Subject: Indoor airships for our contest arena

We are fitting out a university hall for a student contest in control software. Each team needs the same small robotic blimp, filled with helium, which takes thrust commands from a ground computer, flies a course and lands on a mark. We need ten a year. Budgets are student budgets, so it should be cheap to build and mend.

The hall is dry, with the ventilation off. Inflated, each craft has to pass a 700 mm doorway and park in a stall 2.0 m long and 1.0 m high. It lands inside a 400 mm square. Between seasons the gas bag must come off by hand.

We want 0.25 m/s ahead and 0.15 m/s in climb, half an hour on a charge, and 20 g of payload for the teams' own sensors. One fill should last a contest day. At the hover it should hang level within 3°. If power fails it must sink gently, not drift to the roof, and its drives must stop within 2 s of losing the link. It should survive landing at 0.6 m/s and being caught by students. Batteries are changed between heats, in under a minute.

The arena is fixed. Its radio works at 315 MHz. Receivers in the floor listen for 40 kHz pulses from the craft. A ceiling camera looks for a blue disc toward the nose and a red one toward the tail, each at least 180 mm across, with centres at least 450 mm apart.

You will presumably build these in an ordinary prototype workshop: lathe, mill, saws, printers, laser cutter, vacuum former and electronics bench, with outside moulders, sheet-metal and spring makers, model shops and balloon makers to call on.

## Design

**What the gas has to carry**

Everything starts from grams. Helium lifts about 1.03 g per litre. I estimate frame, drives, electronics, battery, markers and wiring at 239 g, before any gas bag, payload or ballast.

A hull 1,800 mm long, 640 high and 590 wide holds about 354 litres and lifts 354 × 1.03 = 365 g. It fits the stall and the doorway. A 1.2 m hull of the same section would lift only 243 g, which leaves 4 g for its own film.

The film matters as much. The hull has about 3.0 m² of it. In 25 µm nylon laminate that is 3.0 × 25 × 1.14 = 86 g, and about 93 g with seams, neck and valve. Film of 50 µm would weigh 171 g, and the craft would not leave the floor. I buy the envelope finished from a balloon maker: two heat-sealed panels, a filling neck and a flat non-return valve.

**Steering without fins**

At 0.25 m/s the air's dynamic pressure is 0.6 × 0.25² = 0.04 Pa. A fin of 0.05 m² would give about a thousandth of a newton, so fins are dead weight. Propellers do all the steering.

One choice is two side propellers that tilt for climb. That saves a motor but adds a tilting joint and servo, and ties height control to heading. I fit three fixed units instead: two facing forward, 460 mm apart, and one facing down under the tail boom. The third unit costs about 9 g. Equal side thrust drives the craft, unequal thrust turns it, and reverse thrust brakes it. Roll and pitch need no control, because the weight hangs about 280 mm below the centre of lift.

**Thrust, torque and current**

Ahead at 0.25 m/s, even with a drag coefficient of 1 on 0.30 m² of frontal area, drag is 0.6 × 0.30 × 0.25² = 0.011 N. Climbing at 0.15 m/s meets about the same drag on 0.83 m² of plan area, plus up to 0.03 N of excess weight. I expect 0.12 N from each 80 mm propeller at 9,400 rpm. The surplus is for stopping and for draughts. A 60 mm propeller would need a third more power for the same thrust.

That thrust takes about 0.9 mN·m. An N20 brushed motor gives 2 mN·m per ampere, and the driver chops at 0.6 A. After friction that leaves 1.0 mN·m at full throttle and 1.1 at the peak, so no gearbox is needed. The motor's own bronze bushes carry the load. Running or blocked, it sheds 1.3 W at most, so its clip leaves over half its surface bare.

The whole craft draws about 1.1 A at full throttle. A two-cell 800 mAh pack then lasts 0.8 / 1.1 = 0.73 h.

**An open frame of flat parts**

At ten a year no mould pays. A closed printed shell would hide the boards and weigh more. The frame is 3 mm plywood, laser-cut, with 3.3 mm slots that locate the parts for glue. Two windowed side plates stand 97 mm apart on a deck and a cross former. A keel carries the tail boom and post. The laser asks only for flat outlines; the angles come from how the parts interlock.

The cross beam is bamboo, 4 mm square along its arms. A round rod would need something extra to set the motors' angle. Here the beam widens to 8 mm tenons where it passes through the plates and enters the clips. In a slot with 0.2 mm of play, an 8 mm tenon can turn by 0.2 / 8, or 1.4°; a plain 4 mm square could turn twice that. For a hand that knocks a motor with 2 N, the arm sees 2 × 169.5 / 10.7 = 32 MPa, where bamboo bears about 100.

Clips, feet, strut ends, propellers and battery tray are printed in PA12 powder, because none of them can be cut from flat sheet. Saddle rails and struts are sawn.

**Landing on three points**

Two splayed legs and the tail post always sit without rocking. The feet span 318 mm and the whole stance is 186 mm long, inside the landing square.

I size for 0.7 m/s and estimate 11 N a foot. A landing lifts the leg off the former's rib, so the glue round the rib's tab holds it down. The leg is worst at the outer end of the tab's slot: 11 × 66 / 22 = 33 MPa. At the hip the rib is 11 mm deep and sees 11 × 97 / 60 = 18 MPa. Bent flatwise, as the legs are, thin birch plywood bears about 60 MPa along its face grain but only about 10 across it, so the grain must run down each leg. The former's ribs are bent edgewise, where the grain matters less, but it should run athwart there for more margin. The model doesn't set species or grain yet. Each foot's toe reaches 27 mm ahead of the leg's centreline, past the centre of gravity.

**Holding a soft hull**

Glue would fix the gondola to the film for good, and cords would let it swing. I use hook-and-loop tape. Two 90 × 12 mm strips on bevelled rails carry the gondola: 2.2 N over 2,160 mm² is 1 kPa. Four bamboo struts end in 30 mm dots further out. The side propellers' turning couple is 0.12 × 0.46 = 0.055 N·m, or about 0.1 N at each strut head.

**Ballast, markers and aerial**

Six 4 g and six 1 g steel discs hang on a tab of the lower seam. The crew trims the craft to 1 to 3 g heavy, so it sinks when power fails. A 20 g payload replaces five large discs. That leaves 10 g, to make room for the propeller guards and to take off as gas escapes, which I expect at about 4 g a day.

Each marker is two half discs of 100 mm radius, one either side of the upper seam. The centres are 550 mm apart. The whip aerial is 226 mm long, a quarter wave at 315 MHz less about 5%.

**Boards, leads and service**

The processor board sits on the deck with the motor driver stacked over its aft half. The sonar hangs below, facing down and ahead of the lift propeller's wash. A watchdog puts the driver to sleep one second after the last valid command.

The side motors' twisted pairs leave through the plates' lower windows and are tied along the beam. Every lead to the processor, driver and sonar boards ends in a plug. The battery is strapped under the deck and slides out forward. Its lead passes outside the deck's nose, so nothing is threaded at a change. One screw frees a motor from its clip with its propeller and leads on; the cable ties on its leads are cut to take it away.

**Order of assembly**

Former and keel go on the deck first. Battery, strap, tray and boards follow while the deck is still open. Then come one side plate, the beam, the other plate, legs, feet and rails. The drive units are clamped on and wired. Struts and tapes are last, and the filled envelope is pressed down on the closed tapes so that each loop half sticks in its right place.

**Check against the brief**

- Doorway and stall: met, at 590 mm wide, 1,812 long over the seam and about 827 high.
- Landing square: the feet and tail post fit, at 318 × 186 mm. The trail line hangs as a loop from both corners of the filling neck, 18 mm clear of the floor. Hung by one end, the same cord would lie on the floor behind the square; cut short, it would take about 1 g off the tail and upset the trim. Hitting the square is to be tested.
- Payload of 20 g: to be weighed with the propeller guards on. If they take their full 6 g, then 20 + 6 + 4 = 30 g uses up all the discs, and any gram the craft weighs over my estimate comes off the payload.
- Half an hour: met by calculation, 44 minutes at full throttle.
- Speed and climb: to be tested, since the thrust is an estimate.
- Level within 3° at the hover: to be tested. I estimate 1.1 to 1.8° with the payload on the deck's nose, and 2.4° with every disc off.
- One fill a day: to be tested.
- Sinking without power: met as trimmed, 1 to 3 g heavy. Even with a drag coefficient of 0.5 it sinks at √(0.03 / (0.6 × 0.5 × 0.83)) = 0.35 m/s at most, below the landing's 0.6. The margin is thin, and a change of a degree or two in the hall can use it up, so the crew checks the trim before each heat. If the hall cools that much within a heat, the trim must be set heavier.
- Drives stop within 2 s: designed for 1 s, to be tested.
- Landing at 0.6 m/s and rough hands: the landing is to be tested, the safe catch is missed. The propellers are bare, and at 9,400 rpm their tips run at 39 m/s, which can hurt a student's fingers or eyes in a catch. Before release each needs a light guard that keeps hands and faces off the blades; with the payload on and 4 g kept for a day's gas, the three may weigh 10 − 4 = 6 g together, and the level at the hover must be worked out again with them. What has to be worked out is a guard of 2 g that a hand can't press on to the blades. Three 1 mm square bars of PA12, crossed over an 88 mm hoop, won't do: under 2 N the sum gives 2 × 88³ / (3 × 48 × 1,700 × 0.083) = 67 mm of bend, where there are a few millimetres of room. The model has no guards yet. Nor is it shown that the craft survives a catch: the beam's arm breaks at about 6 N on a motor, so the force of a catch has to be measured and the arm thickened if it is higher.
- Battery change in under a minute: to be tested.
- Bag off by hand: met, by peeling the tapes and the aerial's dot; how often the film stands it is to be tested.
- Radio and floor receivers: matched at 315 MHz and 40 kHz; range to be tested.
- Markers: met on size, 200 mm or more across and 550 mm apart. A strip about 30 mm wide stays bare along the seam, so the camera's reading of them is to be tested.
- Ten a year: met without moulds. Cost: not costed; the parts and the usual spares have to be priced before release.

Some weak spots remain. The side propellers sit 378 mm below the hull's axis, so full thrust ahead lifts the nose by about 5° (0.24 × 0.378 against 1.0 N·m of righting moment per radian); the 0.011 N needed at 0.25 m/s lifts it by only 0.2°. Without its helium lift the craft tips on a slope of about 2°, which calls for longer toes. Boards and wires are open to the air and to fingers; a cover would cost payload, and the buyer has yet to say whether the teams can spare it.

design.py (build123d, millimetres) builds the pieces and their assembly, and ends with product, the parts list, where each made piece names the folder of its shop programs. Its other words: bodies: what moves as one, the first standing still; joins: how the copies of a body hold; joints: a tree, each at 0 in the pose drawn; cables: drawn only; order: each copy with the way it comes from, and how far; show: about six seconds of the product at work; in_place: wound, tied or threaded where it sits; yearly: how many are made in a year; spec: the ratings, loads, sizes and flows of such a product; drives: what moves each axis; tools: tool points with their payload; balances: it walks, flies, swims or balances. Part 1 of 2:

FILE: design.py
"""Autonomous indoor contest blimp: a helium envelope over an open plywood gondola with three propellers.

The nose is +x, port is +y. The craft stands on its two feet and its tail post.
"""
import functools
import math

from build123d import *


# Envelope, about the middle of its axis
HULL = Vector(-15, 0, 500)
HALF_LENGTH, HALF_HEIGHT, HALF_WIDTH = 900, 320, 295
EGG = 0.09  # how much fuller the nose is than the tail
FILM, SEAL = 0.025, 6  # film thickness, width of the heat seal
LATITUDES = [*range(0, 81, 8), 85, 88, 89.5]  # loft sections, from the seam to the crown of the flank
PUCKER_WIDTH = 34
PUCKERS = [  # angle round the seam from the nose over the top, depth, latitude at which it dies out
    (2, 4, 16), (12, 5, 20), (23, 10, 40), (33, 6, 24), (42, 10, 48), (52, 9, 60), (60, 7, 48), (80, 7, 68), (88, 3, 20), (96, 7, 52),
    (114, 10, 56), (122, 4, 24), (129, 6, 32), (136, 4, 20), (143, 9, 44), (151, 5, 24), (159, 9, 36), (170, 5, 20), (182, 8, 32),
    (193, 5, 20), (204, 7, 32), (215, 7, 36), (224, 4, 24), (244, 4, 24), (251, 3, 20), (296, 3, 20), (304, 4, 24), (312, 4, 24),
    (320, 9, 44), (331, 9, 42), (341, 4, 20), (351, 7, 32)]
AFT_TAB, BALLAST_TAB, FORE_TAB = -195, 160, 310  # stations of the tabs on the lower seam
TABS = {AFT_TAB: (12, 10), BALLAST_TAB: (26, 22), FORE_TAB: (12, 10)}  # width, depth of the eyelet under the seam
EYELET, PATCH_T, PATCH_EDGE = 3.4, 0.4, 1  # a patch is sealed on each tab, whose bare film would tear on a line or a screw
NECK_X = -510
NECK_ROWS = [(-16, 40, 16), (10, 30, 12), (35, 22, 9), (60, 22, 8), (85, 25, 6), (104, 27, 2.5)]  # depth under the seam, half length, half width
NECK_SEAL = 3
VALVE_WIDTH, VALVE_GAP, VALVE_LENGTH = 30, 0.4, 170  # flat non-return valve for a 6 mm filling tube
MARKER_R, MARKER_T, MARKER_BEND, MARKER_GLUE = 100, 0.1, 285, 0.08
MARKER_Y, MARKER_TOUCH = 56, 42  # where it is first pressed down: off the seam, and in from its straight edge
RED_X, BLUE_X = -235, 315
DISC_D, DISC_T, DISCS_A_SIDE = 26, 1, 3  # ballast: 4 g a disc, about a day's loss of lift
TRIM_D, TRIMS_A_SIDE = 13, 3  # 1 g a disc, to come within 1 to 3 g heavy; the screw takes 15 discs in all
AERIAL_AT, AERIAL_SWEEP, AERIAL_DROOP = (295, -20), 8, 5  # the whip's foot, beside the lower seam; it points to starboard
WHIP_D, WHIP_LENGTH, WHIP_TIP, WHIP_BOSS, WHIP_FOOT_T = 2.5, 226, (5, 12), (8, 6), 1  # a quarter wave at 315 MHz

# Frame
PLY, SLOT = 3, 3.3
PLAY = SLOT - PLY
INSIDE = 48.5  # half the room between the side plates
OUTSIDE = INSIDE + PLY
PLATE_LOW, PLATE_FOOT, PLATE_HEAD = 58, 36, 45  # lower edge, half lengths below and above
TOP_WINDOW, TOP_WINDOW_Z = (42, 22), 145
LOW_WINDOW, LOW_WINDOW_X, LOW_WINDOW_Z = (22, 30), 18, 96
DECK_Z, DECK_AFT, DECK_FORE, DECK_END = 70, -50, 64, 30  # underside, ends, half width at the ends
DECK_TOP = DECK_Z + PLY
TAB, LUG_X, SHOE_Y = 16, 20, 57.5
FORMER_LOW, FORMER_NECK, FORMER_TAB_Y = 56, 66, 22
LEG_SLOPE, LEG_LENGTH, LEG_ROOT, LEG_TIP, HIP_Z = 30, 112, 18, 12, 61
RIB_LENGTH, RIB_END, RIB_TAB_AT, RIB_TAB = 46, 4, 24, 12
CROTCH_Y = 34  # the ribs leave the former's lower edge well inside the hips, where they carry the legs in a hard landing
FOOT_D, FOOT_TOP_D, FOOT_H, FOOT_GRIP, FOOT_WALL = 20, 12, 6, 10, 1.2
TOE = 17  # reaches past the centre of gravity, so that the gondola stands without the helium
BOOM_TOP, BOOM_DEPTH, BOOM_END = 100, 10, -131
POST_X, POST_R = -155, 4
RISER_FORE, RISER_AFT, RISER_LUG, LUG_TOP, JAW_LOW, HOOK, TENON = -44, -56, -64, 80, 63, 4, 4
BEAM, BEAM_X, BEAM_Z = 4, -10, 122  # its arms are square
BEAM_TENON, BEAM_SHOULDER, BEAM_FLARE, KEY_PLAY = 8, 11, 8, 0.2  # flat tenons set the thrust lines, shoulders centre them
RAIL_LENGTH, RAIL_OUT, RAIL_LAP, RAIL_CROWN, RAIL_SLOPE = 94, 9, 6, 4, 11.5
TAPE_HALF, TAPE_CLOSED, PAD_D = 1.2, 2, 30  # hook-and-loop: each half, and both with the hooks sunk in the pile
SADDLE_TAPE = (RAIL_LENGTH - 4, RAIL_OUT + PLY)
BELLY_R, GIRTH_R = 2500, 280  # the hull's radii under the tapes, lengthwise and across
STRUT, STRUT_LENGTH, STRUT_LEAN = (3, 2), 150, 32  # section, lean from upright
STRUT_SWEEP = {1: 33, -1: 43}  # from athwart, fore and aft: one length and one head angle meet the hull at both
SOCKET_WALL, SOCKET_DEPTH, LEAD_IN = 1.1, 7, 0.3
SHOE_D, SHOE_T, SHOE_RISE, PEG = 9, 1.6, 3, (6, 3)
HEAD_T, HEAD_RISE, HEAD_ANGLE, HEAD_TWIST = 1, 3, 55, 17

# Drives: N20 motor, 12 across, 10 over the flats, 15 long, 1 mm shaft
MOTOR_D, MOTOR_FLATS, MOTOR_LENGTH, CAN_LENGTH, CAN_WALL = 12, 10, 15, 13, 0.5
SHAFT_D, SHAFT_OUT, BUSH_D, BUSH_BORE, BUSH_LENGTH, BOSS_D = 1, 10, 3, 1.04, 1.5, 4
ARMATURE_D, ARMATURE_Z, COMMUTATOR_D, AIR_GAP = 7.4, (-9, -2.5), 2.4, 0.2
TAG_X, TAG_T, TAG_W, TAG_END = 3.5, 0.3, 1.6, -18
SIDE_Y, LIFT_X, LIFT_Z = 230, -75, 52  # motor axes; front face of the lift motor
PROP_D, PROP_PITCH, PROP_Z, HUB_D, HUB_LENGTH = 80, 50, 7, 5, 6
PROP_BORE, PROP_GRIP, PROP_RELIEF = 0.95, 3.5, 2
PROP_PILOT = PROP_BORE - 0.01
BLADE_ROWS = [(1.5, 4.6, 2.6), (8, 7, 2), (16, 11, 1.4), (24, 12, 1.1), (32, 10.5, 1), (37, 7.5, 1), (PROP_D / 2, 3, 1)]  # radius, chord, thickness
BLADE_ROOT_ANGLE = 60
PORT_BLADE, STARBOARD_BLADE = 15, 38  # from upright
CLIP_PLAY, CLIP_WALL, END_PLAY, LIP, LIP_X = 0.05, 1.7, 0.1, 1.4, -4.6  # the lips reach in to LIP_X, clear of the motor's tags
EAR_X, EAR_Z, EAR_R, CHEEK_ROOT = 7.2, -MOTOR_LENGTH / 2, 3, 10  # the screw lies just outside the can
MOUNT_WIDTH, MOUNT_WALL = 7, 1.4
ARM_Z, ARM_END, ARM_FLOOR, ARM_BOLT, ARM_SLIT = -11, 20, 8, 14, 0.8  # the side clip's split socket on the beam
FORK_BOLT, FORK_HEIGHT, FORK_DEPTH = (-57.5, 70), 14, 12
M2, M2_PITCH, M2_HOLE, M3 = 2, 0.4, 2.4, 3
TIE_FIRST, TIE_STEP, TIES_A_SIDE, TIE_W, TIE_T, WIRE = 85, 50, 3, 1.8, 0.8, 1
TIE_HEAD, KEEL_TIE_X = (3.4, 2.4), -61

# Electrics
PCB, PCB_HOLE, PCB_R = 1, 2.2, 2
STACK_X, STACK_Y, PCB_EDGE = 26, 36, 3.5  # screws, and the board beyond them
DRIVER_FORE, SONAR_LENGTH = -1, 36
SPACER_FLATS = 4  # M2 hexagon standoffs: body, stud, depth of thread
LOW_SPACER, HIGH_SPACER, PILLAR = dict(body=6, stud=8, depth=5), dict(body=11, stud=5, depth=6), dict(body=18, stud=0, depth=18)
TRAY_T, TRAY_PLAY, TRAY_BACK, TRAY_R = 1.2, 1, 8, 3  # floor, room round the pack, height of the back, corners
PROCESSOR_Z = DECK_TOP + LOW_SPACER["body"]
DRIVER_Z = PROCESSOR_Z + PCB + HIGH_SPACER["body"]
TRAY_Z = DECK_Z - PILLAR["body"]
SONAR_Z = TRAY_Z - TRAY_T - LOW_SPACER["body"]
HEADER_PITCH, HEADER_PIN, HEADER_HOLE, HEADER_BODY, STRIP_HEIGHT, PIN_IN, PIN_TAIL = 2.54, 0.64, 1, 2.5, 8.5, 6, 2.4
STACK_AT, STACK_WAYS, RADIO_AT, RADIO_WAYS = (-4, 0), 12, (7, 17), 4
PH2 = dict(ways=2, pitch=2, length=5.9, depth=4.5, height=6, offset=-0.55, pin=0.5, hole=0.75)  # JST B2B-PH-K
PH4 = dict(PH2, ways=4, length=9.9)  # JST B4B-PH-K
XH2 = dict(ways=2, pitch=2.5, length=7.4, depth=5.8, height=7, offset=-0.5, pin=0.64, hole=1)  # JST B2B-XH-A
XH3 = dict(XH2, ways=3, length=9.9)  # JST XHP-3, the usual balance plug of a two-cell pack
SHROUD, SHROUD_FLOOR, PLUG_HEAD, KEY = 0.5, 1.6, 2, 2
BATTERY_AT, GYRO_AT, SONAR_AT = (23, -27), (22, 17), (22, 27)  # sockets on the processor board
BATTERY_PINS = ["GND", "BAT"]  # pins 1 and 2 of the battery's plug and socket, from aft to fore
SWITCH_AT = (25.5, -12)  # on that board's fore edge, open to a finger from ahead and above
PORT_AT, LIFT_AT, STARBOARD_AT = (-17, 34), (-25, 0), (-17, -34)  # sockets on the driver board
ECHO_AT = (0, -23)  # socket on the sonar board
TRANSDUCER_D, TRANSDUCER_H, TRANSDUCER_PINS, TRANSDUCER_Y = 16, 12, 10, 9.5
BATTERY, STRAP_W, STRAP_T, STRAP_SLOT = (30, 55, 15), 10, 0.8, 3
LEAD_WAY, BALANCE_Y = (51, 43), -9  # the battery's and the sonar's leads pass outside the deck's nose
GYRO_PLACE, GYRO, GYRO_CHIP, TAPE_T = (54, 14), (16, 22, 1), (8, 12, 4), 1.5
RADIO, RADIO_CAN = (1, 30, 16), (3, 14, 10)

LOW = (Align.CENTER, Align.CENTER, Align.MIN)
HIGH = (Align.CENTER, Align.CENTER, Align.MAX)
SIDES = (1, -1)


def sin(degrees):
    return math.sin(math.radians(degrees))


def cos(degrees):
    return math.cos(math.radians(degrees))


def tan(degrees):
    return math.tan(math.radians(degrees))


# ---------------------------------------------------------------- the hull's surface


def skin_point(x, y, way):
    """The smooth hull over (way = 1) or under (-1) a place of its own plan."""
    wide = (y / HALF_WIDTH) ** 2
    u = x / HALF_LENGTH - EGG * wide
    return Vector(x, y, way * HALF_HEIGHT * math.sqrt(1 - wide - u * u) * (1 + EGG * u))


def on_skin(x, y, way):
    """The tangent plane there, in the craft's frame, with z out of the hull and x toward the nose."""
    along = skin_point(x + 1, y, way) - skin_point(x - 1, y, way)
    across = skin_point(x, y + 1, way) - skin_point(x, y - 1, way)
    return Plane(HULL + skin_point(x, y, way), x_dir=along, z_dir=along.cross(across) * way)


def film_point(angle, latitude, out, rise):
    """A point of the port panel, moved out from the hull's middle in the plane of the seam, and to port by rise."""
    angle = math.atan2(sin(angle) / (1 + sin(latitude) ** 2), cos(angle))  # puckers leave the seam squarely
    u, v = cos(latitude) * math.cos(angle), cos(latitude) * math.sin(angle)
    normal = Vector(u / HALF_LENGTH, 0, v / HALF_HEIGHT).normalized()
    smooth = Vector(HALF_LENGTH * (u + EGG * sin(latitude) ** 2), HALF_WIDTH * sin(latitude) + rise, HALF_HEIGHT * v * (1 + EGG * u))
    return smooth + normal * out


def film_section(latitude, out=0.0, rise=0.0):
    """A section parallel to the seam: one pillow from each pucker to the next."""
    steps, pillows = (0, 0.07, 0.16, 0.3, 0.5, 0.7, 0.84, 0.93, 1), []
    for a, b in zip(PUCKERS, PUCKERS[1:] + PUCKERS[:1]):
        span = (b[0] - a[0]) % 360
        width = min(PUCKER_WIDTH / (film_point(a[0], 0, 0, 0) - film_point(b[0], 0, 0, 0)).length, 0.6)
        dent = lambda pucker, off: pucker[1] * max(1 - (latitude / pucker[2]) ** 2, 0) ** 2 * max(1 - off / width, 0) ** 2
        points = [film_point(a[0] + span * s, latitude, out - dent(a, s) - dent(b, 1 - s), rise) for s in steps]
        pillows.append(Edge.make_spline(points, parameters=list(steps)))
    return Wire(pillows)


def eyelet(x):
    return skin_point(x, 0, -1) - Vector(0, 0, TABS[x][1])


NECK_ROOT = skin_point(NECK_X, 0, -1)


def neck_body(wall=0.0):
    with BuildPart() as body:
        for depth, length, width in NECK_ROWS:
            with BuildSketch(Plane.XY.offset(-depth)):
                Ellipse(length - wall, width - wall)
        loft()
    return body.part


@functools.cache
def make_port_panel():
    """Half of the bought envelope: the puckered dome, its heat-sealed rim and three tabs."""
    inner = Solid.make_loft([film_section(lat) for lat in LATITUDES]).faces().sort_by(Axis.Y)
    outer = Solid.make_loft([film_section(lat, FILM / (1 + sin(lat)) * cos(lat), FILM) for lat in LATITUDES]).faces().sort_by(Axis.Y)
    with BuildSketch(Plane.XZ) as rim:
        add(Plane.XZ.to_local_coords(Face(film_section(0, SEAL))))
        for x, (width, drop) in TABS.items():
            with Locations((x, eyelet(x).Z + drop / 2)):
                SlotCenterToCenter(drop, width, rotation=90)
            with Locations((x, eyelet(x).Z)):
                Circle(EYELET / 2, mode=Mode.SUBTRACT)
    seal = rim.sketch.face()
    edges, eyelets = seal.outer_wire(), list(seal.inner_wires())
    lifted = lambda wire: Pos(0, FILM, 0) * wire
    faces = [*inner[1:], *outer[1:], Face(edges, [inner[0].outer_wire(), *eyelets]),
             Face(lifted(edges), [outer[0].outer_wire(), *map(lifted, eyelets)]),
             *(Face.extrude(edge, (0, FILM, 0)) for edge in seal.edges())]
    with BuildPart() as panel:
        add(Solid(Shell(faces)).fix())
        with Locations(NECK_ROOT):
            add(neck_body(), mode=Mode.SUBTRACT)
        with BuildSketch(Plane.XZ.offset(-FILM)):
            for x, (width, _) in TABS.items():
                with Locations((x, eyelet(x).Z)):
                    Circle(width / 2 - PATCH_EDGE)
                    Circle(EYELET / 2, mode=Mode.SUBTRACT)
        extrude(amount=-PATCH_T)
    return panel.part


def make_starboard_panel():
    return mirror(make_port_panel(), Plane.XZ)


def make_neck():
    with BuildPart() as neck:
        add(neck_body())
        add(neck_body(2 * FILM), mode=Mode.SUBTRACT)
        with BuildSketch(Plane.XY.offset(-NECK_ROWS[-1][0])):  # the mouth is sealed down on the valve
            Ellipse(NECK_ROWS[-1][1], NECK_ROWS[-1][2])
            SlotOverall(VALVE_WIDTH, VALVE_GAP + 2 * FILM, mode=Mode.SUBTRACT)
        extrude(amount=-NECK_SEAL)
    return neck.part


def make_valve():
    """Two strips sealed along their sides, which the gas presses shut"""
    with BuildPart() as valve:
        with BuildSketch():
            SlotOverall(VALVE_WIDTH, VALVE_GAP + 2 * FILM)
            SlotOverall(VALVE_WIDTH - 2 * FILM, VALVE_GAP, mode=Mode.SUBTRACT)
        extrude(amount=VALVE_LENGTH)
    return valve.part


def make_marker():
    """Half of a target for the ceiling camera."""
    with BuildPart() as marker:
        with BuildSketch(Plane.YZ):
            with Locations((0, -MARKER_BEND)):
                Circle(MARKER_BEND + MARKER_T)
                Circle(MARKER_BEND, mode=Mode.SUBTRACT)
        extrude(amount=MARKER_R + 1, both=True)
        with BuildSketch(Plane.XY.offset(1)):
            with BuildLine():
                edge = Spline([(MARKER_R * cos(a), MARKER_BEND * math.sin(MARKER_R * sin(a) / MARKER_BEND)) for a in range(0, 181, 10)])
                Line(edge @ 1, edge @ 0)
            make_face()
        extrude(amount=-MARKER_R, mode=Mode.INTERSECT)
    return marker.part


def marker_place(x, side):
    skin = on_skin(x, side * MARKER_Y, 1).offset(MARKER_GLUE)
    return skin.location * Rot(0, 0, 90 - 90 * side) * Pos(0, 0, -MARKER_BEND) * Rot(math.degrees(MARKER_TOUCH / MARKER_BEND), 0, 0) * Pos(0, 0, MARKER_BEND)


def weight(diameter):
    with BuildPart() as disc:
        with BuildSketch():
            Circle(diameter / 2)
            Circle(EYELET / 2, mode=Mode.SUBTRACT)
        extrude(amount=DISC_T)
    return disc.part


def make_ballast_disc():
    return weight(DISC_D)


def make_trim_disc():
    return weight(TRIM_D)


def make_aerial():
    """The whip on its foot, whose flat back is z = 0."""
    whip = Plane.XZ.rotated((-AERIAL_DROOP, 0, 0)).move(Pos(0, 0, WHIP_FOOT_T + WHIP_BOSS[1] / 2))
    with BuildPart() as aerial:
        Cylinder(PAD_D / 2, WHIP_FOOT_T, align=LOW)
        with Locations((0, 0, WHIP_FOOT_T)):
            Cylinder(WHIP_BOSS[0] / 2, WHIP_BOSS[1], align=LOW)
        with Locations(whip.location):
            Cylinder(WHIP_D / 2, WHIP_LENGTH, align=LOW)
        with Locations(whip.offset(WHIP_LENGTH).location):
            Cylinder(WHIP_TIP[0] / 2, WHIP_TIP[1], align=HIGH)
    return aerial.part


def hook_half(outline):
    with BuildPart() as tape:
        extrude(outline, amount=TAPE_HALF)
    return tape.part


def loop_half(outline):
    """Its adhesive back follows the film, which touches z = 0 from below"""
    with BuildPart() as tape:
        extrude(outline, amount=TAPE_HALF, both=True)
        with Locations((0, 0, FILM - BELLY_R)):
            Torus(BELLY_R - GIRTH_R, GIRTH_R, rotation=(90, 0, 0), mode=Mode.SUBTRACT)
    return tape.part


def make_saddle_pad():
    return hook_half(RectangleRounded(*SADDLE_TAPE, 3))


def make_saddle_patch():
    return loop_half(RectangleRounded(*SADDLE_TAPE, 3))


def make_round_pad():
    return hook_half(Circle(PAD_D / 2))


def make_round_patch():
    return loop_half(Circle(PAD_D / 2))


# ---------------------------------------------------------------- frame

RAIL_MID = (RAIL_OUT - PLY) / 2
SADDLE = on_skin(-HULL.X, OUTSIDE + RAIL_MID, -1)
SADDLE_TILT = round(math.degrees(math.asin(-SADDLE.x_dir.Z)), 1)
PLATE_TOP = round(SADDLE.origin.Z - RAIL_CROWN - TAPE_CLOSED / cos(RAIL_SLOPE), 1)
RAIL_SECTION = [(-PLY, 0), (0, 0), (0, -RAIL_LAP), (PLY, -RAIL_LAP), *((y, RAIL_CROWN + (y - RAIL_MID) * tan(RAIL_SLOPE)) for y in (RAIL_OUT, -PLY))]
HIP = Vector(OUTSIDE + PLAY, HIP_Z)
DOWN_LEG, OFF_LEG = Vector(cos(LEG_SLOPE), -sin(LEG_SLOPE)), Vector(sin(LEG_SLOPE), cos(LEG_SLOPE))
ANKLE = HIP + DOWN_LEG * LEG_LENGTH


def corners_at(sketch, *points):
    return [v for v in sketch.vertices() if any((Vector(v.X, v.Y) - Vector(p)).length < 0.01 for p in points)]


def shoe_place(fore, side):
    return Pos(fore * LUG_X, side * SHOE_Y) * Rot(0, 0, 90 - 90 * side - fore * side * STRUT_SWEEP[fore])


def make_side_plate():
    """Drawn in x and height."""
    low = [(-PLATE_FOOT, PLATE_LOW), (PLATE_FOOT, PLATE_LOW)]
    with BuildPart() as plate:
        with BuildSketch() as outline:
            Polygon(*low, *((x, PLATE_TOP - x * tan(SADDLE_TILT)) for x in (PLATE_HEAD, -PLATE_HEAD)), align=None)
            fillet(corners_at(outline, *low), 5)
            with Locations((0, TOP_WINDOW_Z)):
                RectangleRounded(*TOP_WINDOW, 9, mode=Mode.SUBTRACT)
            with Locations([(s * LOW_WINDOW_X, LOW_WINDOW_Z) for s in SIDES]):
                RectangleRounded(*LOW_WINDOW, 9, mode=Mode.SUBTRACT)
            with Locations([(s * LUG_X, DECK_Z + PLY / 2) for s in SIDES]):
                Rectangle(TAB + PLAY, SLOT, mode=Mode.SUBTRACT)
            with Locations((0, PLATE_LOW)):
                Rectangle(SLOT, 2 * (FORMER_NECK - PLATE_LOW) + PLAY, mode=Mode.SUBTRACT)
            with Locations((BEAM_X, BEAM_Z)):
                Rectangle(BEAM_TENON + KEY_PLAY, BEAM + KEY_PLAY, mode=Mode.SUBTRACT)
        extrude(amount=PLY)
    return plate.part


def make_deck():
    """Its four lugs pass through the side plates and carry the struts"""
    half = [(DECK_AFT, DECK_END), (-PLATE_FOOT, INSIDE), (PLATE_FOOT, INSIDE), (DECK_FORE, DECK_END)]
    with BuildPart() as deck:
        with BuildSketch() as outline:
            Polygon(*((x, -y) for x, y in half), *half[::-1], align=None)
            fillet([v for v in outline.vertices() if abs(v.Y) < INSIDE - 1], 8)
            with GridLocations(2 * LUG_X, 0, 2, 1):
                SlotCenterToCenter(2 * SHOE_Y, TAB, rotation=90)
            with Locations([shoe_place(fore, side) for fore in SIDES for side in SIDES]):  # the mortises set the struts' sweep
                Rectangle(PEG[0] + KEY_PLAY, PEG[1] + KEY_PLAY, mode=Mode.SUBTRACT)
            with GridLocations(2 * STACK_X, 2 * STACK_Y, 2, 2):
                Circle(M2_HOLE / 2, mode=Mode.SUBTRACT)
            with GridLocations(0, 2 * FORMER_TAB_Y, 1, 2):
                Rectangle(SLOT, TAB + PLAY, mode=Mode.SUBTRACT)
            with Locations((DECK_AFT, 0)):  # the keel's riser
                Rectangle(2 * (RISER_FORE - DECK_AFT), SLOT, mode=Mode.SUBTRACT)
            with Locations((STACK_X, 0)):
                with GridLocations(BATTERY[0] + STRAP_SLOT, 0, 2, 1):
                    Rectangle(STRAP_SLOT, STRAP_W + 2, mode=Mode.SUBTRACT)
                with GridLocations(0, 38, 1, 2):  # lightening
                    RectangleRounded(24, 18, 5, mode=Mode.SUBTRACT)
            with Locations((-STACK_X + 2, 0)):
                with GridLocations(0, 35, 1, 2):
                    RectangleRounded(32, 21, 6, mode=Mode.SUBTRACT)
        extrude(amount=PLY)
    return deck.part


def make_former():
    """Drawn in y and height. It ties the side plates, and its ribs set the legs' slope"""
    rib = lambda along, off: tuple(HIP + DOWN_LEG * along + OFF_LEG * off)[:2]
    crotch = (CROTCH_Y, FORMER_LOW)
    half = [(0, FORMER_LOW), crotch, rib(RIB_LENGTH, -RIB_END), rib(RIB_LENGTH, 0),
            rib(RIB_TAB_AT + RIB_TAB, 0), rib(RIB_TAB_AT + RIB_TAB, PLY), rib(RIB_TAB_AT, PLY), rib(RIB_TAB_AT, 0), rib(0, 0),
            (HIP.X, FORMER_NECK), (INSIDE, FORMER_NECK), (INSIDE, DECK_Z), (0, DECK_Z)]
    with BuildPart() as former:
        with BuildSketch() as outline:
            Polygon(*half, align=None)
            fillet(corners_at(outline, crotch), 20)
            with Locations((FORMER_TAB_Y, DECK_Z)):
                Rectangle(TAB, 2 * PLY)
            mirror(about=Plane.YZ)
            with Locations((0, JAW_LOW + TENON / 2)):
                Rectangle(SLOT, TENON + PLAY, mode=Mode.SUBTRACT)
        extrude(amount=PLY)
    return former.part


def make_keel():
    """Drawn in x and height: tail post, boom, and a jaw that hooks over the deck."""
    under = BOOM_TOP - BOOM_DEPTH
    rake = (BOOM_END - POST_X + POST_R) / (BOOM_TOP - POST_R)
    knee, armpit = (BOOM_END + BOOM_DEPTH - rake * BOOM_DEPTH, under), (RISER_AFT, under)
    shoulders = [(RISER_FORE, BOOM_TOP), (BOOM_END, BOOM_TOP)]
    with BuildPart() as keel:
        with BuildSketch() as outline:
            with BuildLine():
                Polyline((POST_X + POST_R, POST_R), knee, armpit, (RISER_AFT, LUG_TOP), (RISER_LUG, LUG_TOP), (RISER_LUG, JAW_LOW),
                         (PLY / 2, JAW_LOW), (PLY / 2, JAW_LOW + TENON), (-PLY / 2, JAW_LOW + TENON), (-PLY / 2, DECK_Z),
                         (RISER_FORE, DECK_Z), (RISER_FORE, DECK_Z + SLOT), (RISER_FORE + HOOK, DECK_Z + SLOT),
                         (RISER_FORE + HOOK, DECK_Z + SLOT + HOOK), (RISER_FORE, DECK_Z + SLOT + 2 * HOOK), *shoulders, (POST_X - POST_R, POST_R))
                ThreePointArc((POST_X - POST_R, POST_R), (POST_X, 0), (POST_X + POST_R, POST_R))
            make_face()
            fillet(corners_at(outline, knee, armpit, *shoulders), 4)
            with Locations(FORK_BOLT):
                Circle(M2_HOLE / 2, mode=Mode.SUBTRACT)
        extrude(amount=PLY)
    return keel.part


def make_leg():
    with BuildPart() as leg:
        with BuildSketch():
            half = [(LEG_ROOT / 2, 0), (LEG_ROOT / 2, RIB_LENGTH), (LEG_TIP / 2, LEG_LENGTH - FOOT_GRIP), (LEG_TIP / 2, LEG_LENGTH)]
            Polygon(*half, *((-x, y) for x, y in half[::-1]), align=None)
            with Locations((0, RIB_TAB_AT + RIB_TAB / 2)):
                Rectangle(SLOT, RIB_TAB + PLAY, mode=Mode.SUBTRACT)
        extrude(amount=PLY)
    return leg.part


def make_port_foot():
    ankle = Plane((0, 0, ANKLE.Y), x_dir=(1, 0, 0), z_dir=(0, -DOWN_LEG.X, -DOWN_LEG.Y))
    with BuildPart() as foot:
        for height, width in ((0, FOOT_D), (FOOT_H, FOOT_TOP_D)):
            with BuildSketch(Plane.XY.offset(height)):
                with Locations((TOE / 2, 0)):
                    SlotCenterToCenter(TOE, width)
        loft()
        with BuildSketch(ankle.offset(-FOOT_WALL)):
            with Locations((0, PLY / 2)):
                RectangleRounded(LEG_TIP + PLAY + 2 * FOOT_WALL, SLOT + 2 * FOOT_WALL, FOOT_WALL)
        extrude(amount=FOOT_GRIP + FOOT_WALL)
        with BuildSketch(ankle):
            with Locations((0, PLY / 2)):
                Rectangle(LEG_TIP + PLAY, SLOT)
        extrude(amount=FOOT_D, mode=Mode.SUBTRACT)
    return foot.part


def make_starboard_foot():
    return mirror(make_port_foot(), Plane.XZ)


def make_saddle_rail():
    """A rebated strip on the side plate's top edge, bevelled to the hull."""
    with BuildPart() as rail:
        with BuildSketch(Plane.YZ):
            Polygon(*RAIL_SECTION, align=None)
        extrude(amount=RAIL_LENGTH / 2, both=True)
    return rail.part


def make_cross_beam():
    """Drawn in plan. Its shoulders stand between the side plates, and the tenons at its ends pass through them."""
    end, tip, root = SIDE_Y - ARM_FLOOR, SIDE_Y - ARM_END - 1, OUTSIDE + 1
    rows = [(0, BEAM), (INSIDE - 2 * BEAM_FLARE, BEAM), (INSIDE - BEAM_FLARE, BEAM_SHOULDER), (INSIDE, BEAM_SHOULDER), (INSIDE, BEAM_TENON), (root, BEAM_TENON),
            (root + BEAM_FLARE, BEAM), (tip - BEAM_FLARE, BEAM), (tip, BEAM_TENON), (end - 1, BEAM_TENON), (end, BEAM_TENON - 1)]  # station, width
    with BuildPart() as beam:
        with BuildSketch():
            Polygon(*((width / 2, y) for y, width in rows), *((-width / 2, y) for y, width in rows[::-1]), align=None)
            mirror(about=Plane.XZ)
        extrude(amount=BEAM)
        with GridLocations(0, 2 * (SIDE_Y - ARM_BOLT), 1, 2):
            Hole(M2_HOLE / 2)
    return beam.part


def make_strut():
    with BuildPart() as strut:
        Box(*STRUT, STRUT_LENGTH, align=LOW)
    return strut.part


SHOE_SOCKET = Pos(0, 0, SHOE_RISE) * Rot(-STRUT_LEAN, 0, 0)


def head_socket(hand):
    return Pos(0, 0, HEAD_RISE) * Rot(-HEAD_ANGLE, 0, 0) * Rot(0, 0, hand * HEAD_TWIST)


def with_socket(base, place, floor):
    """A base with a flat socket, which clocks the strut and stops it at place."""
    bore, seat = [size + KEY_PLAY for size in STRUT], Plane(place)
    with BuildPart() as part:
        add(base)
        with BuildSketch(seat.offset(-floor)):
            RectangleRounded(bore[0] + 2 * SOCKET_WALL, bore[1] + 2 * SOCKET_WALL, SOCKET_WALL)
        extrude(amount=floor + SOCKET_DEPTH)
        with BuildSketch(seat):
            Rectangle(*bore)
        extrude(amount=SOCKET_DEPTH, mode=Mode.SUBTRACT)
        mouth = part.faces().sort_by_distance(seat.offset(SOCKET_DEPTH + 1).origin)[0]
        chamfer(mouth.inner_wires()[0].edges(), LEAD_IN)
    return part.part


def make_strut_shoe():
    """Its flat peg takes the strut's sweep from the deck"""
    with BuildPart() as shoe:
        Cylinder(SHOE_D / 2, SHOE_T, align=LOW)
        Box(*PEG, PLY, align=HIGH)
        chamfer(shoe.edges().group_by(Axis.Z)[0], LEAD_IN)
    return with_socket(shoe.part, SHOE_SOCKET, SHOE_T)


def make_right_strut_head():
    """Its flat back, z = 0, takes the pad; the socket's slant and twist lay that on the hull"""
    with BuildPart() as head:
        Cylinder(PAD_D / 2, HEAD_T, align=LOW)
        with Locations((0, 0, HEAD_T)):
            Cone(PAD_D / 2 - 2, STRUT[1], HEAD_RISE - HEAD_T, align=LOW)
    return with_socket(head.part, head_socket(1), HEAD_T)


def make_left_strut_head():
    return mirror(make_right_strut_head(), Plane.YZ)


def strut_line(fore, side):
    """A strut's shoe, lower end and head."""
    shoe = Pos(0, 0, DECK_TOP) * shoe_place(fore, side)
    start = shoe * SHOE_SOCKET
    return dict(shoe=shoe, start=Plane(start), head=Plane(start * Pos(0, 0, STRUT_LENGTH) * Rot(180, 0, 0) * head_socket(fore * side).inverse()))


STRUTS = [strut_line(fore, side) for fore, side in ((1, 1), (-1, -1), (1, -1), (-1, 1))]  # two right-hand heads, two left-hand


# ---------------------------------------------------------------- drives: the shaft is +z, the can's front face z = 0


def can_section(grow):
    with BuildSketch() as section:
        Circle(MOTOR_D / 2 + grow)
        Rectangle(2 * MOTOR_D, MOTOR_FLATS + 2 * grow, mode=Mode.INTERSECT)
    return section.sketch


FRONT_BUSH_Z = -CAN_WALL
BRUSH_Z = -CAN_LENGTH + 1


def make_motor_can():
    with BuildPart() as can:
        extrude(can_section(0), amount=-CAN_LENGTH)
        extrude(Pos(0, 0, -CAN_WALL) * can_section(-CAN_WALL), amount=-CAN_LENGTH, mode=Mode.SUBTRACT)
        Cylinder(BOSS_D / 2, BUSH_LENGTH + FRONT_BUSH_Z, align=LOW)
        Hole(BUSH_D / 2)
    return can.part


def make_motor_magnet():
    with BuildPart() as magnet:
        with BuildSketch(Plane.XY.offset(ARMATURE_Z[0] - 0.5)):
            Circle(MOTOR_D / 2 - CAN_WALL)
            Circle(ARMATURE_D / 2 + AIR_GAP, mode=Mode.SUBTRACT)
            Rectangle(MOTOR_D, ARMATURE_D - 0.6, align=(Align.MIN, Align.CENTER), mode=Mode.INTERSECT)
        extrude(amount=ARMATURE_Z[1] - ARMATURE_Z[0] + 1)
    return magnet.part


def make_motor_bush():
    with BuildPart() as bush:
        Cylinder(BUSH_D / 2, BUSH_LENGTH, align=LOW)
        Hole(BUSH_BORE / 2)
    return bush.part


def make_motor_cap():
    with BuildPart() as cap:
        with BuildSketch(Plane.XY.offset(-MOTOR_LENGTH)):
            add(can_section(0))
            Circle(BUSH_D / 2, mode=Mode.SUBTRACT)
            with GridLocations(2 * TAG_X, 0, 2, 1):
                Rectangle(TAG_T, TAG_W, mode=Mode.SUBTRACT)
        extrude(amount=MOTOR_LENGTH - CAN_LENGTH)
        with BuildSketch(Plane.XY.offset(-CAN_LENGTH)):
            add(can_section(-CAN_WALL))
            add(can_section(-2 * CAN_WALL), mode=Mode.SUBTRACT)
        extrude(amount=1)
    return cap.part


def make_motor_brush():
    """A solder tag whose inner end bears on the commutator."""
    with BuildPart() as brush:
        with Locations((TAG_X, 0, TAG_END)):
            Box(TAG_T, TAG_W, BRUSH_Z + 1 - TAG_END, align=LOW)
        with Locations((TAG_X, 0, BRUSH_Z)):
            Box(TAG_X - COMMUTATOR_D / 2 - 0.02, TAG_W, 1, align=(Align.MAX, Align.CENTER, Align.MIN))
    return brush.part


def make_motor_rotor():
    low, high = ARMATURE_Z
    with BuildPart() as rotor:
        with Locations((0, 0, -MOTOR_LENGTH)):
            Cylinder(SHAFT_D / 2, MOTOR_LENGTH + SHAFT_OUT, align=LOW)
        chamfer(rotor.edges().sort_by(Axis.Z)[-1], 0.15)
        with Locations((0, 0, BUSH_LENGTH - MOTOR_LENGTH + 0.1)):  # commutator and thrust collars, between the bushes
            Cylinder(COMMUTATOR_D / 2, MOTOR_LENGTH - BUSH_LENGTH + FRONT_BUSH_Z - 0.2, align=LOW)
        with BuildSketch(Plane.XY.offset(low)):  # three pole shoes
            Circle(ARMATURE_D / 2)
            Circle(ARMATURE_D / 2 - 0.6, mode=Mode.SUBTRACT)
            with PolarLocations(ARMATURE_D / 2, 3, start_angle=60):
                Rectangle(2, 1.2, mode=Mode.SUBTRACT)
            with PolarLocations(ARMATURE_D / 4, 3):
                Rectangle(ARMATURE_D / 2 - 0.6, 1)
        extrude(amount=high - low)
        with BuildSketch(Plane.XY.offset(low - 1)):  # windings
            with PolarLocations(ARMATURE_D / 4, 3):
                RectangleRounded(1.6, 2.6, 0.5)
        extrude(amount=high - low + 2)
    return rotor.part


def make_capacitor():
    """100 nF, its leads lying against the motor's tags"""
    with BuildPart() as capacitor:
        with Locations(Location((0, TAG_W / 2 + 0.25, TAG_END + 1.5), (0, 90, 0))):
            Cylinder(0.25, 2 * TAG_X + 1)
            Cylinder(1.1, 4)
    return capacitor.part


def make_propeller():
    """Two right-handed blades of flat section, which pull as well astern as ahead: 0.12 N for 0.9 mN m at 9,400 rpm."""
    with BuildPart() as blade:
        for radius, chord, thickness in BLADE_ROWS:
            with BuildSketch(Plane.YZ.offset(radius)):
                SlotOverall(chord, thickness, rotation=min(math.degrees(math.atan(PROP_PITCH / (2 * math.pi * radius))), BLADE_ROOT_ANGLE))
        loft()
    with BuildPart() as propeller:
        Cylinder(HUB_D / 2, HUB_LENGTH)
        chamfer(propeller.edges().filter_by(GeomType.CIRCLE), 0.4)
        with PolarLocations(0, 2):
            add(blade.part)
        with Locations(Plane.YX.offset(HUB_LENGTH / 2).location):
            Hole(PROP_RELIEF / 2, HUB_LENGTH - PROP_GRIP)
        with Locations(Plane.YX.offset(PROP_GRIP - HUB_LENGTH / 2).location):
            CounterSinkHole(PROP_PILOT / 2, PROP_RELIEF / 2, counter_sink_angle=90)
    return propeller.part


CLIP_WIDTH = MOTOR_FLATS + 2 * (CLIP_PLAY + CLIP_WALL)
SPINE_X = -MOTOR_D / 2 - 0.5  # where a mount meets the clip


def clip(mount):
    """The open clip of all three motors, on a mount. The can lies between two lips, and a screw draws the cheeks on its flats.
    With the screw out, the motor lifts out sideways with its propeller and leads. Over half the motor's surface is bare to the air."""
    half = MOTOR_LENGTH / 2 + END_PLAY
    with BuildPart() as part:
        with BuildSketch(Plane.XY.offset(EAR_Z)):
            add(can_section(CLIP_PLAY + CLIP_WALL))
            Rectangle(EAR_X + 2 * EAR_R, CLIP_WIDTH, align=(Align.MIN, Align.CENTER))
        extrude(amount=half + LIP, both=True)
        with BuildSketch(Plane.XZ):
            side = [(-MOTOR_D, MOTOR_LENGTH), (LIP_X, MOTOR_LENGTH), (LIP_X, CHEEK_ROOT / 2), (EAR_X, EAR_R)]
            Polygon(*((x, EAR_Z - z) for x, z in side), *((x, EAR_Z + z) for x, z in side[::-1]), align=None)
            with Locations((EAR_X, EAR_Z)):
                Circle(EAR_R)
                Circle(M2_HOLE / 2, mode=Mode.SUBTRACT)
        extrude(amount=CLIP_WIDTH, both=True, mode=Mode.INTERSECT)
        add(mount)
        with BuildSketch(Plane.XY.offset(EAR_Z)):
            add(can_section(CLIP_PLAY))
            Rectangle(EAR_X + 2 * EAR_R, MOTOR_FLATS + 2 * CLIP_PLAY, align=(Align.MIN, Align.CENTER))
        extrude(amount=half, both=True, mode=Mode.SUBTRACT)
        with BuildSketch(Plane.XZ):  # lead-in between the lips
            with Locations([(LIP_X, EAR_Z + s * half) for s in SIDES]):
                RegularPolygon(LEAD_IN, 4)
        extrude(amount=MOTOR_D / 4, both=True, mode=Mode.SUBTRACT)
    return part.part


def make_side_clip():
    """A screw draws its split socket flat on the beam's tenon, which stops on the socket's floor."""
    front, back = (ARM_Z + s * (BEAM_TENON / 2 + KEY_PLAY / 2 + MOUNT_WALL) for s in SIDES)
    with BuildPart() as arm:
        with BuildSketch(Plane.XZ):
            Polygon((-ARM_END, back), (SPINE_X, back), (SPINE_X, 0), (-ARM_BOLT, front), (-ARM_END, front), align=None)
            with Locations((-ARM_BOLT, ARM_Z)):
                Circle(M2_HOLE / 2, mode=Mode.SUBTRACT)
        extrude(amount=MOUNT_WIDTH / 2, both=True)
        with Locations((-ARM_FLOOR, 0, ARM_Z)):
            Box(ARM_END, BEAM + KEY_PLAY / 2, BEAM_TENON + KEY_PLAY, align=(Align.MAX, Align.CENTER, Align.CENTER), mode=Mode.SUBTRACT)
            chamfer(arm.faces().sort_by(Axis.X)[0].inner_wires()[0].edges(), LEAD_IN)
            Box(ARM_END, ARM_SLIT, 2 * MOTOR_LENGTH, align=(Align.MAX, Align.CENTER, Align.CENTER), mode=Mode.SUBTRACT)
    return clip(arm.part)


def make_lift_clip():
    """Its fork straddles the keel, and bears on the keel's edge."""
    bolt, floor = Vector(LIFT_X - FORK_BOLT[0], LIFT_Z - FORK_BOLT[1]), LIFT_X - RISER_LUG
    top, low = bolt.Y - FORK_HEIGHT / 2, bolt.Y + FORK_HEIGHT / 2
    with BuildPart() as fork:
        with BuildSketch(Plane.XZ) as cheek:
            Polygon((floor - FORK_DEPTH, top), (SPINE_X, top), (SPINE_X, 0), (floor - 2, low), (floor - FORK_DEPTH, low), align=None)
            fillet(cheek.vertices().group_by(Axis.X)[0], 4)
            with Locations(bolt):
                Circle(M2_HOLE / 2, mode=Mode.SUBTRACT)
        extrude(amount=MOUNT_WIDTH / 2, both=True)
        with Locations((floor, 0, bolt.Y)):
            Box(FORK_DEPTH, SLOT, 3 * FORK_HEIGHT, align=(Align.MAX, Align.CENTER, Align.CENTER), mode=Mode.SUBTRACT)
    return clip(fork.part)


PAIR_OFF = BEAM / 2 + WIRE  # the twisted pair lies behind the beam


def make_cable_tie():
    with BuildPart() as tie:
        with BuildSketch():
            with Locations((-WIRE, 0)):
                RectangleRounded(BEAM + 2 * WIRE + 2 * TIE_T, BEAM + 2 * TIE_T, TIE_T)
                Rectangle(BEAM + 2 * WIRE, BEAM, mode=Mode.SUBTRACT)
            with Locations((-WIRE, BEAM / 2 + TIE_T)):
                Rectangle(*TIE_HEAD, align=(Align.CENTER, Align.MIN))
        extrude(amount=TIE_W / 2, both=True)
    return tie.part


def make_keel_tie():
    """Round the boom and the lift motor's pair, which lies on its starboard face"""
    with BuildPart() as tie:
        with BuildSketch(Plane.YZ):
            with Locations((-WIRE / 2, 0)):
                RectangleRounded(PLY + WIRE + 2 * TIE_T, BOOM_DEPTH + 2 * TIE_T, TIE_T)
                Rectangle(PLY + WIRE, BOOM_DEPTH, mode=Mode.SUBTRACT)
            with Locations((PLY / 2 + TIE_T, 0)):
                Rectangle(*TIE_HEAD[::-1], align=(Align.MIN, Align.CENTER))
        extrude(amount=TIE_W / 2, both=True)
    return tie.part


# ---------------------------------------------------------------- boards and what stands on them


def pins(ways, pitch, at=(0, 0), along=(1, 0)):
    return [(at[0] + along[0] * pitch * (k - (ways - 1) / 2), at[1] + along[1] * pitch * (k - (ways - 1) / 2)) for k in range(ways)]


def jst_holes(kind, at):
    return [(p, kind["hole"]) for p in pins(kind["ways"], kind["pitch"], at)]


def strip_holes(ways, at):
    return [(p, HEADER_HOLE) for p in pins(ways, HEADER_PITCH, at, (0, 1))]


PCB_HALF = STACK_Y + PCB_EDGE
PROCESSOR = dict(x=(-STACK_X - PCB_EDGE, STACK_X + PCB_EDGE), screws=[(a * STACK_X, b * STACK_Y) for a in SIDES for b in SIDES])
FORE_POSTS, AFT_POSTS = PROCESSOR["screws"][:2], PROCESSOR["screws"][2:]
DRIVER = dict(x=(-STACK_X - PCB_EDGE, DRIVER_FORE), screws=AFT_POSTS)
SONAR = dict(x=(-SONAR_LENGTH / 2, SONAR_LENGTH / 2), screws=[(0, s * STACK_Y) for s in SIDES])


def bare_board(x, screws, holes):
    with BuildPart() as board:
        with BuildSketch():
            with Locations((sum(x) / 2, 0)):
                RectangleRounded(x[1] - x[0], 2 * PCB_HALF, PCB_R)
            for at, diameter in [*((p, PCB_HOLE) for p in screws), *holes]:
                with Locations(at):
                    Circle(diameter / 2, mode=Mode.SUBTRACT)
        extrude(amount=PCB)
    return board.part


def make_processor_board():
    return bare_board(**PROCESSOR, holes=jst_holes(XH2, BATTERY_AT) + jst_holes(PH4, GYRO_AT) + jst_holes(PH4, SONAR_AT)
                      + strip_holes(STACK_WAYS, STACK_AT) + strip_holes(RADIO_WAYS, RADIO_AT))


def make_driver_board():
    return bare_board(**DRIVER, holes=[h for at in (PORT_AT, LIFT_AT, STARBOARD_AT) for h in jst_holes(PH2, at)] + strip_holes(STACK_WAYS, STACK_AT))


def make_sonar_board():
    return bare_board(**SONAR, holes=jst_holes(PH4, ECHO_AT) + [(p, HEADER_HOLE) for s in SIDES for p in pins(2, TRANSDUCER_PINS, (0, s * TRANSDUCER_Y))])


def jst_socket(ways, pitch, length, depth, height, offset, pin, hole):
    with BuildPart() as socket:
        with Locations((0, offset, 0)):
            Box(length, depth, height, align=LOW)
        with BuildSketch(Plane.XY.offset(SHROUD_FLOOR)):
            with Locations((0, offset)):
                Rectangle(length - 2 * SHROUD, depth - 2 * SHROUD)
                Rectangle(KEY, depth, align=(Align.CENTER, Align.MIN))
        extrude(amount=height, mode=Mode.SUBTRACT)
        with BuildSketch(Plane.XY.offset(-PIN_TAIL)):
            with Locations(pins(ways, pitch)):
                Circle(pin / 2)
        extrude(amount=PIN_TAIL + height - 0.5)
    return socket.part


def jst_plug(ways, pitch, length, depth, height, offset, pin, hole):
    with BuildPart() as plug:
        with BuildSketch(Plane.XY.offset(SHROUD_FLOOR)):
            with Locations((0, offset)):
                Rectangle(length - 2 * SHROUD - 0.1, depth - 2 * SHROUD - 0.1)
                Rectangle(KEY - 0.1, depth / 2, align=(Align.CENTER, Align.MIN))
        extrude(amount=height - SHROUD_FLOOR)
        with Locations((0, offset, height)):
            Box(length, depth, PLUG_HEAD, align=LOW)
        with BuildSketch():  # the contacts grip the pins
            with Locations(pins(ways, pitch)):
                Circle(pin / 2 - 0.01)
        extrude(amount=height, mode=Mode.SUBTRACT)
    return plug.part


def socket_strip(ways):
    with BuildPart() as strip:
        Box(HEADER_BODY, ways * HEADER_PITCH, STRIP_HEIGHT, align=LOW)
        with Locations(pins(ways, HEADER_PITCH, along=(0, 1))):
            Cylinder(HEADER_PIN / 2, PIN_TAIL, align=HIGH)
            with Locations((0, 0, STRIP_HEIGHT)):
                Hole(HEADER_PIN / 2 - 0.01, PIN_IN + 0.5)
    return strip.part


def pin_header(ways, tail):
    """Its body stands on z = 0, its long pins point down."""
    with BuildPart() as header:
        Box(HEADER_BODY, ways * HEADER_PITCH, HEADER_BODY, align=LOW)
        with Locations([(x, y, -PIN_IN) for x, y in pins(ways, HEADER_PITCH, along=(0, 1))]):
            Cylinder(HEADER_PIN / 2, PIN_IN + HEADER_BODY + tail, align=LOW)
    return header.part


def make_radio():
    with BuildPart() as radio:
        add(pin_header(RADIO_WAYS, 0))
        with Locations((0, 0, HEADER_BODY)):
            Box(*RADIO, align=LOW)
        with Locations((RADIO[0] / 2, 0, HEADER_BODY + RADIO[2] / 2)):
            Box(*RADIO_CAN, align=(Align.MIN, Align.CENTER, Align.CENTER))
    return radio.part


def make_gyro():
    with BuildPart() as gyro:
        Box(*GYRO, align=LOW)
        with Locations((0, -2, GYRO[2])):
            Box(*GYRO_CHIP, align=LOW)
    return gyro.part


def make_gyro_tape():
    with BuildPart() as tape:
        with BuildSketch():
            RectangleRounded(GYRO[0] - 2, GYRO[1] - 2, 1)
        extrude(amount=TAPE_T)
    return tape.part


def make_transducer():
    with BuildPart() as transducer:
        Cylinder(TRANSDUCER_D / 2, TRANSDUCER_H, align=LOW)
        fillet(transducer.edges().sort_by(Axis.Z)[-1], 0.6)
        with Locations((0, 0, TRANSDUCER_H)):  # the mesh lies in a recess
            Hole(TRANSDUCER_D / 2 - 1.5, 0.8)
        with Locations(pins(2, TRANSDUCER_PINS)):
            Cylinder(0.4, PIN_TAIL, align=HIGH)
    return transducer.part


def make_battery():
    with BuildPart() as battery:
        Box(*BATTERY, align=HIGH)
        fillet(battery.edges().filter_by(Axis.Y), 2)
    return battery.part


def make_battery_tray():
    """A smooth floor, z = 0, between the pack and the sonar's pins, and a back that stops the pack. The bay is 67 wide and 18 high."""
    back, front = (s * (BATTERY[0] / 2 + TRAY_PLAY) for s in (-1, 1))
    half = [(back - TRAY_T, STACK_Y - 2 * PCB_EDGE), (-PCB_EDGE, PCB_HALF), (PCB_EDGE, PCB_HALF), (front, STACK_Y - 2 * PCB_EDGE)]
    with BuildPart() as tray:
        with BuildSketch() as floor:
            Polygon(*((x, -y) for x, y in half), *half[::-1], align=None)
            fillet(floor.vertices(), TRAY_R)
            with GridLocations(0, 2 * STACK_Y, 1, 2):
                Circle(M2_HOLE / 2, mode=Mode.SUBTRACT)
        extrude(amount=-TRAY_T)
        chamfer(tray.edges().filter_by(Axis.Y).group_by(Axis.X)[-1].sort_by(Axis.Z)[-1], LEAD_IN)
        with BuildSketch(Plane.YZ.offset(back)):
            Trapezoid(BATTERY[1], TRAY_BACK, 45, align=(Align.CENTER, Align.MIN))
        extrude(amount=-TRAY_T)
    return tray.part


def make_battery_strap():
    """Round the battery and over the deck, whose top is z = 0. It closes on the pack's front, and stays threaded when it is opened."""
    with BuildPart() as strap:
        with BuildSketch(Plane.XZ):
            with Locations((0, -(BATTERY[2] + PLY) / 2)):
                RectangleRounded(BATTERY[0] + 2 * STRAP_T, BATTERY[2] + PLY + 2 * STRAP_T, STRAP_T)
                Rectangle(BATTERY[0], BATTERY[2] + PLY, mode=Mode.SUBTRACT)
        extrude(amount=STRAP_W / 2, both=True)
    return strap.part


# ---------------------------------------------------------------- standard parts

SCREW_HEADS, WASHER = {2: (4, 1.6), 3: (5.6, 2.4)}, (2.2, 5, 0.3)  # ISO 7045, ISO 7089 M2
NUT = (4, 1.6)  # ISO 4032 M2
LOCK_NUT, KNURLED_NUT = (4, 1.6, 3.8, 2.2), (6, 3.9, 12, 6.9)  # ISO 10511 M2, DIN 466 M3: width and height of body and top


def screw(size, length):
    across, height = SCREW_HEADS[size]
    with BuildPart() as part:
        Cylinder(across / 2, height, align=LOW)
        fillet(part.edges().sort_by(Axis.Z)[-1], height / 2)
        Cylinder(size / 2, length, align=HIGH)
        with BuildSketch(Plane.XY.offset(height)):
            Rectangle(size, size / 4)
            Rectangle(size / 4, size)
        extrude(amount=-height / 2, mode=Mode.SUBTRACT)
    return part.part


def nut(flats, body, collar=0, height=0):
    with BuildPart() as part:
        with BuildSketch():
            RegularPolygon(flats / 2, 6, major_radius=False)
        extrude(amount=body)
        if collar:
            Cylinder(collar / 2, height, align=LOW)
        Hole(M2 / 2)
    return part.part


def knurled_nut():
    boss, body, rim, height = KNURLED_NUT
    with BuildPart() as part:
        Cylinder(boss / 2, body, align=LOW)
        with Locations((0, 0, body)):
            Cylinder(rim / 2, height - body, align=LOW)
        Hole(M3 / 2)
    return part.part


def standoff(body, stud, depth):
    """Its shoulder stands on z = 0, its stud points down."""
    with BuildPart() as part:
        with BuildSketch():
            RegularPolygon(SPACER_FLATS / 2, 6, major_radius=False)
        extrude(amount=body)
        if stud:
            Cylinder(M2 / 2, stud, align=HIGH)
        with Locations((0, 0, body)):
            Hole(M2 / 2, depth)
    return part.part


def washer():
    with BuildPart() as part:
        Cylinder(WASHER[1] / 2, WASHER[2], align=LOW)
        Hole(WASHER[0] / 2)
    return part.part


# ---------------------------------------------------------------- where things stand


def facing(at, way):
    """A place whose z points along way."""
    return Plane(Vector(at), z_dir=Vector(way)).location


def turned(side):
    return Rot(0, 0, 90 - 90 * side)


def skin_over(place):
    """The hull's tangent plane that faces a pad."""
    point = Vector(place.position)
    for _ in range(4):
        skin = on_skin(point.X - HULL.X, point.Y, -1)
        point = place.position - skin.z_dir * (place.position - skin.origin).dot(skin.z_dir)
    return skin.location

UNITS = [*(Plane((BEAM_X - ARM_Z, s * SIDE_Y, BEAM_Z), x_dir=(0, s, 0), z_dir=(1, 0, 0)) for s in SIDES),
         Plane((LIFT_X, 0, LIFT_Z), x_dir=(-1, 0, 0), z_dir=(0, 0, -1))]  # port, starboard, lift
BLADES = [90 - PORT_BLADE, 90 - STARBOARD_BLADE, 0]
CLAMP_WAYS = [Vector(0, 0, 1)] * 2 + [Vector(0, -1, 0)]
CLAMPS = [u.from_local_coords((EAR_X, 0, EAR_Z)) for u in UNITS]
MOUNTS = [*(u.from_local_coords((-ARM_BOLT, 0, ARM_Z)) for u in UNITS[:2]), Vector(FORK_BOLT[0], 0, FORK_BOLT[1])]
LEGS = [turned(s) * Pos(0, HIP.X, HIP.Y) * Rot(-LEG_SLOPE, 0, 0) for s in SIDES]
RAILS = [Pos(0, s * OUTSIDE, PLATE_TOP) * Rot(0, SADDLE_TILT, 0) * turned(s) for s in SIDES]
SADDLE_PADS = [place * Pos(0, RAIL_MID, RAIL_CROWN) * Rot(RAIL_SLOPE, 0, 0) for place in RAILS]
STRUT_PADS = [s["head"].offset(-TAPE_HALF).location for s in STRUTS]
AERIAL_SKIN = on_skin(*AERIAL_AT, -1)
AERIAL = AERIAL_SKIN.offset(TAPE_CLOSED).location * Rot(0, 0, 180 - AERIAL_SWEEP)
BALLAST = HULL + eyelet(BALLAST_TAB)
TAB_HALF = FILM + PATCH_T
BALLAST_HALF = TAB_HALF + (DISCS_A_SIDE + TRIMS_A_SIDE) * DISC_T
ON_PROCESSOR, ON_DRIVER = Pos(0, 0, PROCESSOR_Z + PCB), Pos(0, 0, DRIVER_Z + PCB)
SONAR_PLACE = Pos(STACK_X, 0, SONAR_Z) * Rot(180, 0, 0)
ON_SONAR = SONAR_PLACE * Pos(0, 0, PCB)
MOTOR_PLUGS = [ON_DRIVER * Pos(*at) for at in (PORT_AT, STARBOARD_AT, LIFT_AT)]
SENSOR_PLUGS = [ON_PROCESSOR * Pos(*GYRO_AT), ON_PROCESSOR * Pos(*SONAR_AT), ON_SONAR * Pos(*ECHO_AT)]
BATTERY_PLUG = ON_PROCESSOR * Pos(*BATTERY_AT)
BATTERY_FRONT, BATTERY_MID = STACK_X + BATTERY[0] / 2, DECK_Z - BATTERY[2] / 2
BALANCE_PLUG = Plane((BATTERY_FRONT + XH3["depth"] / 2 - XH3["offset"], BALANCE_Y, BATTERY_MID), x_dir=(0, 0, -1), z_dir=(0, -1, 0)).location
BOOM_MID = BOOM_TOP - BOOM_DEPTH / 2
TIES = [s * (TIE_FIRST + k * TIE_STEP) for s in SIDES for k in range(TIES_A_SIDE)]

if __name__ == "__main__":
    plate, leg, rail, saddle_pad, saddle_patch = make_side_plate(), make_leg(), make_saddle_rail(), make_saddle_pad(), make_saddle_patch()
    shoe, strut, right_head, left_head = make_strut_shoe(), make_strut(), make_right_strut_head(), make_left_strut_head()
    round_pad, round_patch = make_round_pad(), make_round_patch()
    can, magnet, bush, cap, brush, rotor = make_motor_can(), make_motor_magnet(), make_motor_bush(), make_motor_cap(), make_motor_brush(), make_motor_rotor()
    side_clip, propeller, capacitor, tie = make_side_clip(), make_propeller(), make_capacitor(), make_cable_tie()
    marker, disc, trim_disc, transducer = make_marker(), make_ballast_disc(), make_trim_disc(), make_transducer()
    low_spacer, high_spacer, pillar = standoff(**LOW_SPACER), standoff(**HIGH_SPACER), standoff(**PILLAR)
    motor_socket, motor_plug, sensor_socket, sensor_plug = jst_socket(**PH2), jst_plug(**PH2), jst_socket(**PH4), jst_plug(**PH4)
    board_screw, mount_screw, clamp_screw, lock_nut, m2_nut, m2_washer = screw(2, 5), screw(2, 10), screw(2, 16), nut(*LOCK_NUT), nut(*NUT), washer()
    assembly = Compound(children=[
        Pos(0, 0, DECK_Z) * make_deck(),  # Deck-1
        Plane.YZ.offset(-PLY / 2).location * make_former(),  # Former-1
        Plane.XZ.offset(-PLY / 2).location * make_keel(),  # Keel-1
        *[Plane.XZ.offset(off).location * plate for off in (-OUTSIDE, INSIDE)],  # Side plate
        *[place * leg for place in LEGS],  # Leg
        Pos(0, ANKLE.X, 0) * make_port_foot(),  # Port foot-1
        Pos(0, -ANKLE.X, 0) * make_starboard_foot(),  # Starboard foot-1
        *[place * rail for place in RAILS],  # Saddle rail
        *[place * saddle_pad for place in SADDLE_PADS],  # Saddle pad
        *[skin_over(place) * saddle_patch for place in SADDLE_PADS],  # Saddle patch
        Pos(BEAM_X, 0, BEAM_Z - BEAM / 2) * make_cross_beam(),  # Cross beam-1
        *[s["shoe"] * shoe for s in STRUTS],  # Strut shoe
        *[s["start"].location * strut for s in STRUTS],  # Strut
        *[s["head"].location * right_head for s in STRUTS[:2]],  # Right strut head
        *[s["head"].location * left_head for s in STRUTS[2:]],  # Left strut head
        *[place * round_pad for place in STRUT_PADS],  # Strut pad
        *[skin_over(place) * round_patch for place in STRUT_PADS],  # Strut patch
        *[u.location * side_clip for u in UNITS[:2]],  # Side clip
        UNITS[2].location * make_lift_clip(),  # Lift clip-1
        *[u.location * can for u in UNITS],  # Motor can
        *[u.location * turned(s) * magnet for u in UNITS for s in SIDES],  # Motor magnet
        *[u.location * Pos(0, 0, z) * bush for u in UNITS for z in (FRONT_BUSH_Z, -MOTOR_LENGTH)],  # Motor bush
        *[u.location * cap for u in UNITS],  # Motor cap
        *[u.location * turned(s) * brush for u in UNITS for s in SIDES],  # Motor brush
        *[u.location * rotor for u in UNITS],  # Motor rotor
        *[u.location * capacitor for u in UNITS],  # Capacitor
        *[u.location * Pos(0, 0, PROP_Z) * Rot(0, 0, a) * propeller for u, a in zip(UNITS, BLADES)],  # Propeller
        *[facing(at + way * CLIP_WIDTH / 2, way) * clamp_screw for at, way in zip(CLAMPS, CLAMP_WAYS)],  # Clamp screw
        *[facing(at - way * CLIP_WIDTH / 2, -way) * lock_nut for at, way in zip(CLAMPS, CLAMP_WAYS)],  # Clamp nut
        *[facing(at + way * MOUNT_WIDTH / 2, way) * mount_screw for at, way in zip(MOUNTS, CLAMP_WAYS)],  # Mount screw
        *[facing(at - way * MOUNT_WIDTH / 2, -way) * lock_nut for at, way in zip(MOUNTS, CLAMP_WAYS)],  # Mount nut
        *[Plane.XZ.offset(-y).location * Pos(BEAM_X, BEAM_Z) * tie for y in TIES],  # Cable tie
        Pos(KEEL_TIE_X, 0, BOOM_MID) * make_keel_tie(),  # Keel tie-1
        Pos(0, 0, PROCESSOR_Z) * make_processor_board(),  # Processor board-1
        Pos(0, 0, DRIVER_Z) * make_driver_board(),  # Driver board-1
        SONAR_PLACE * make_sonar_board(),  # Sonar board-1
        *[Pos(*at, DECK_TOP) * low_spacer for at in PROCESSOR["screws"]],  # Low spacer
        *[ON_PROCESSOR * Pos(*at) * high_spacer for at in AFT_POSTS],  # High spacer
        *[Pos(*at, TRAY_Z) * pillar for at in FORE_POSTS],  # Pillar
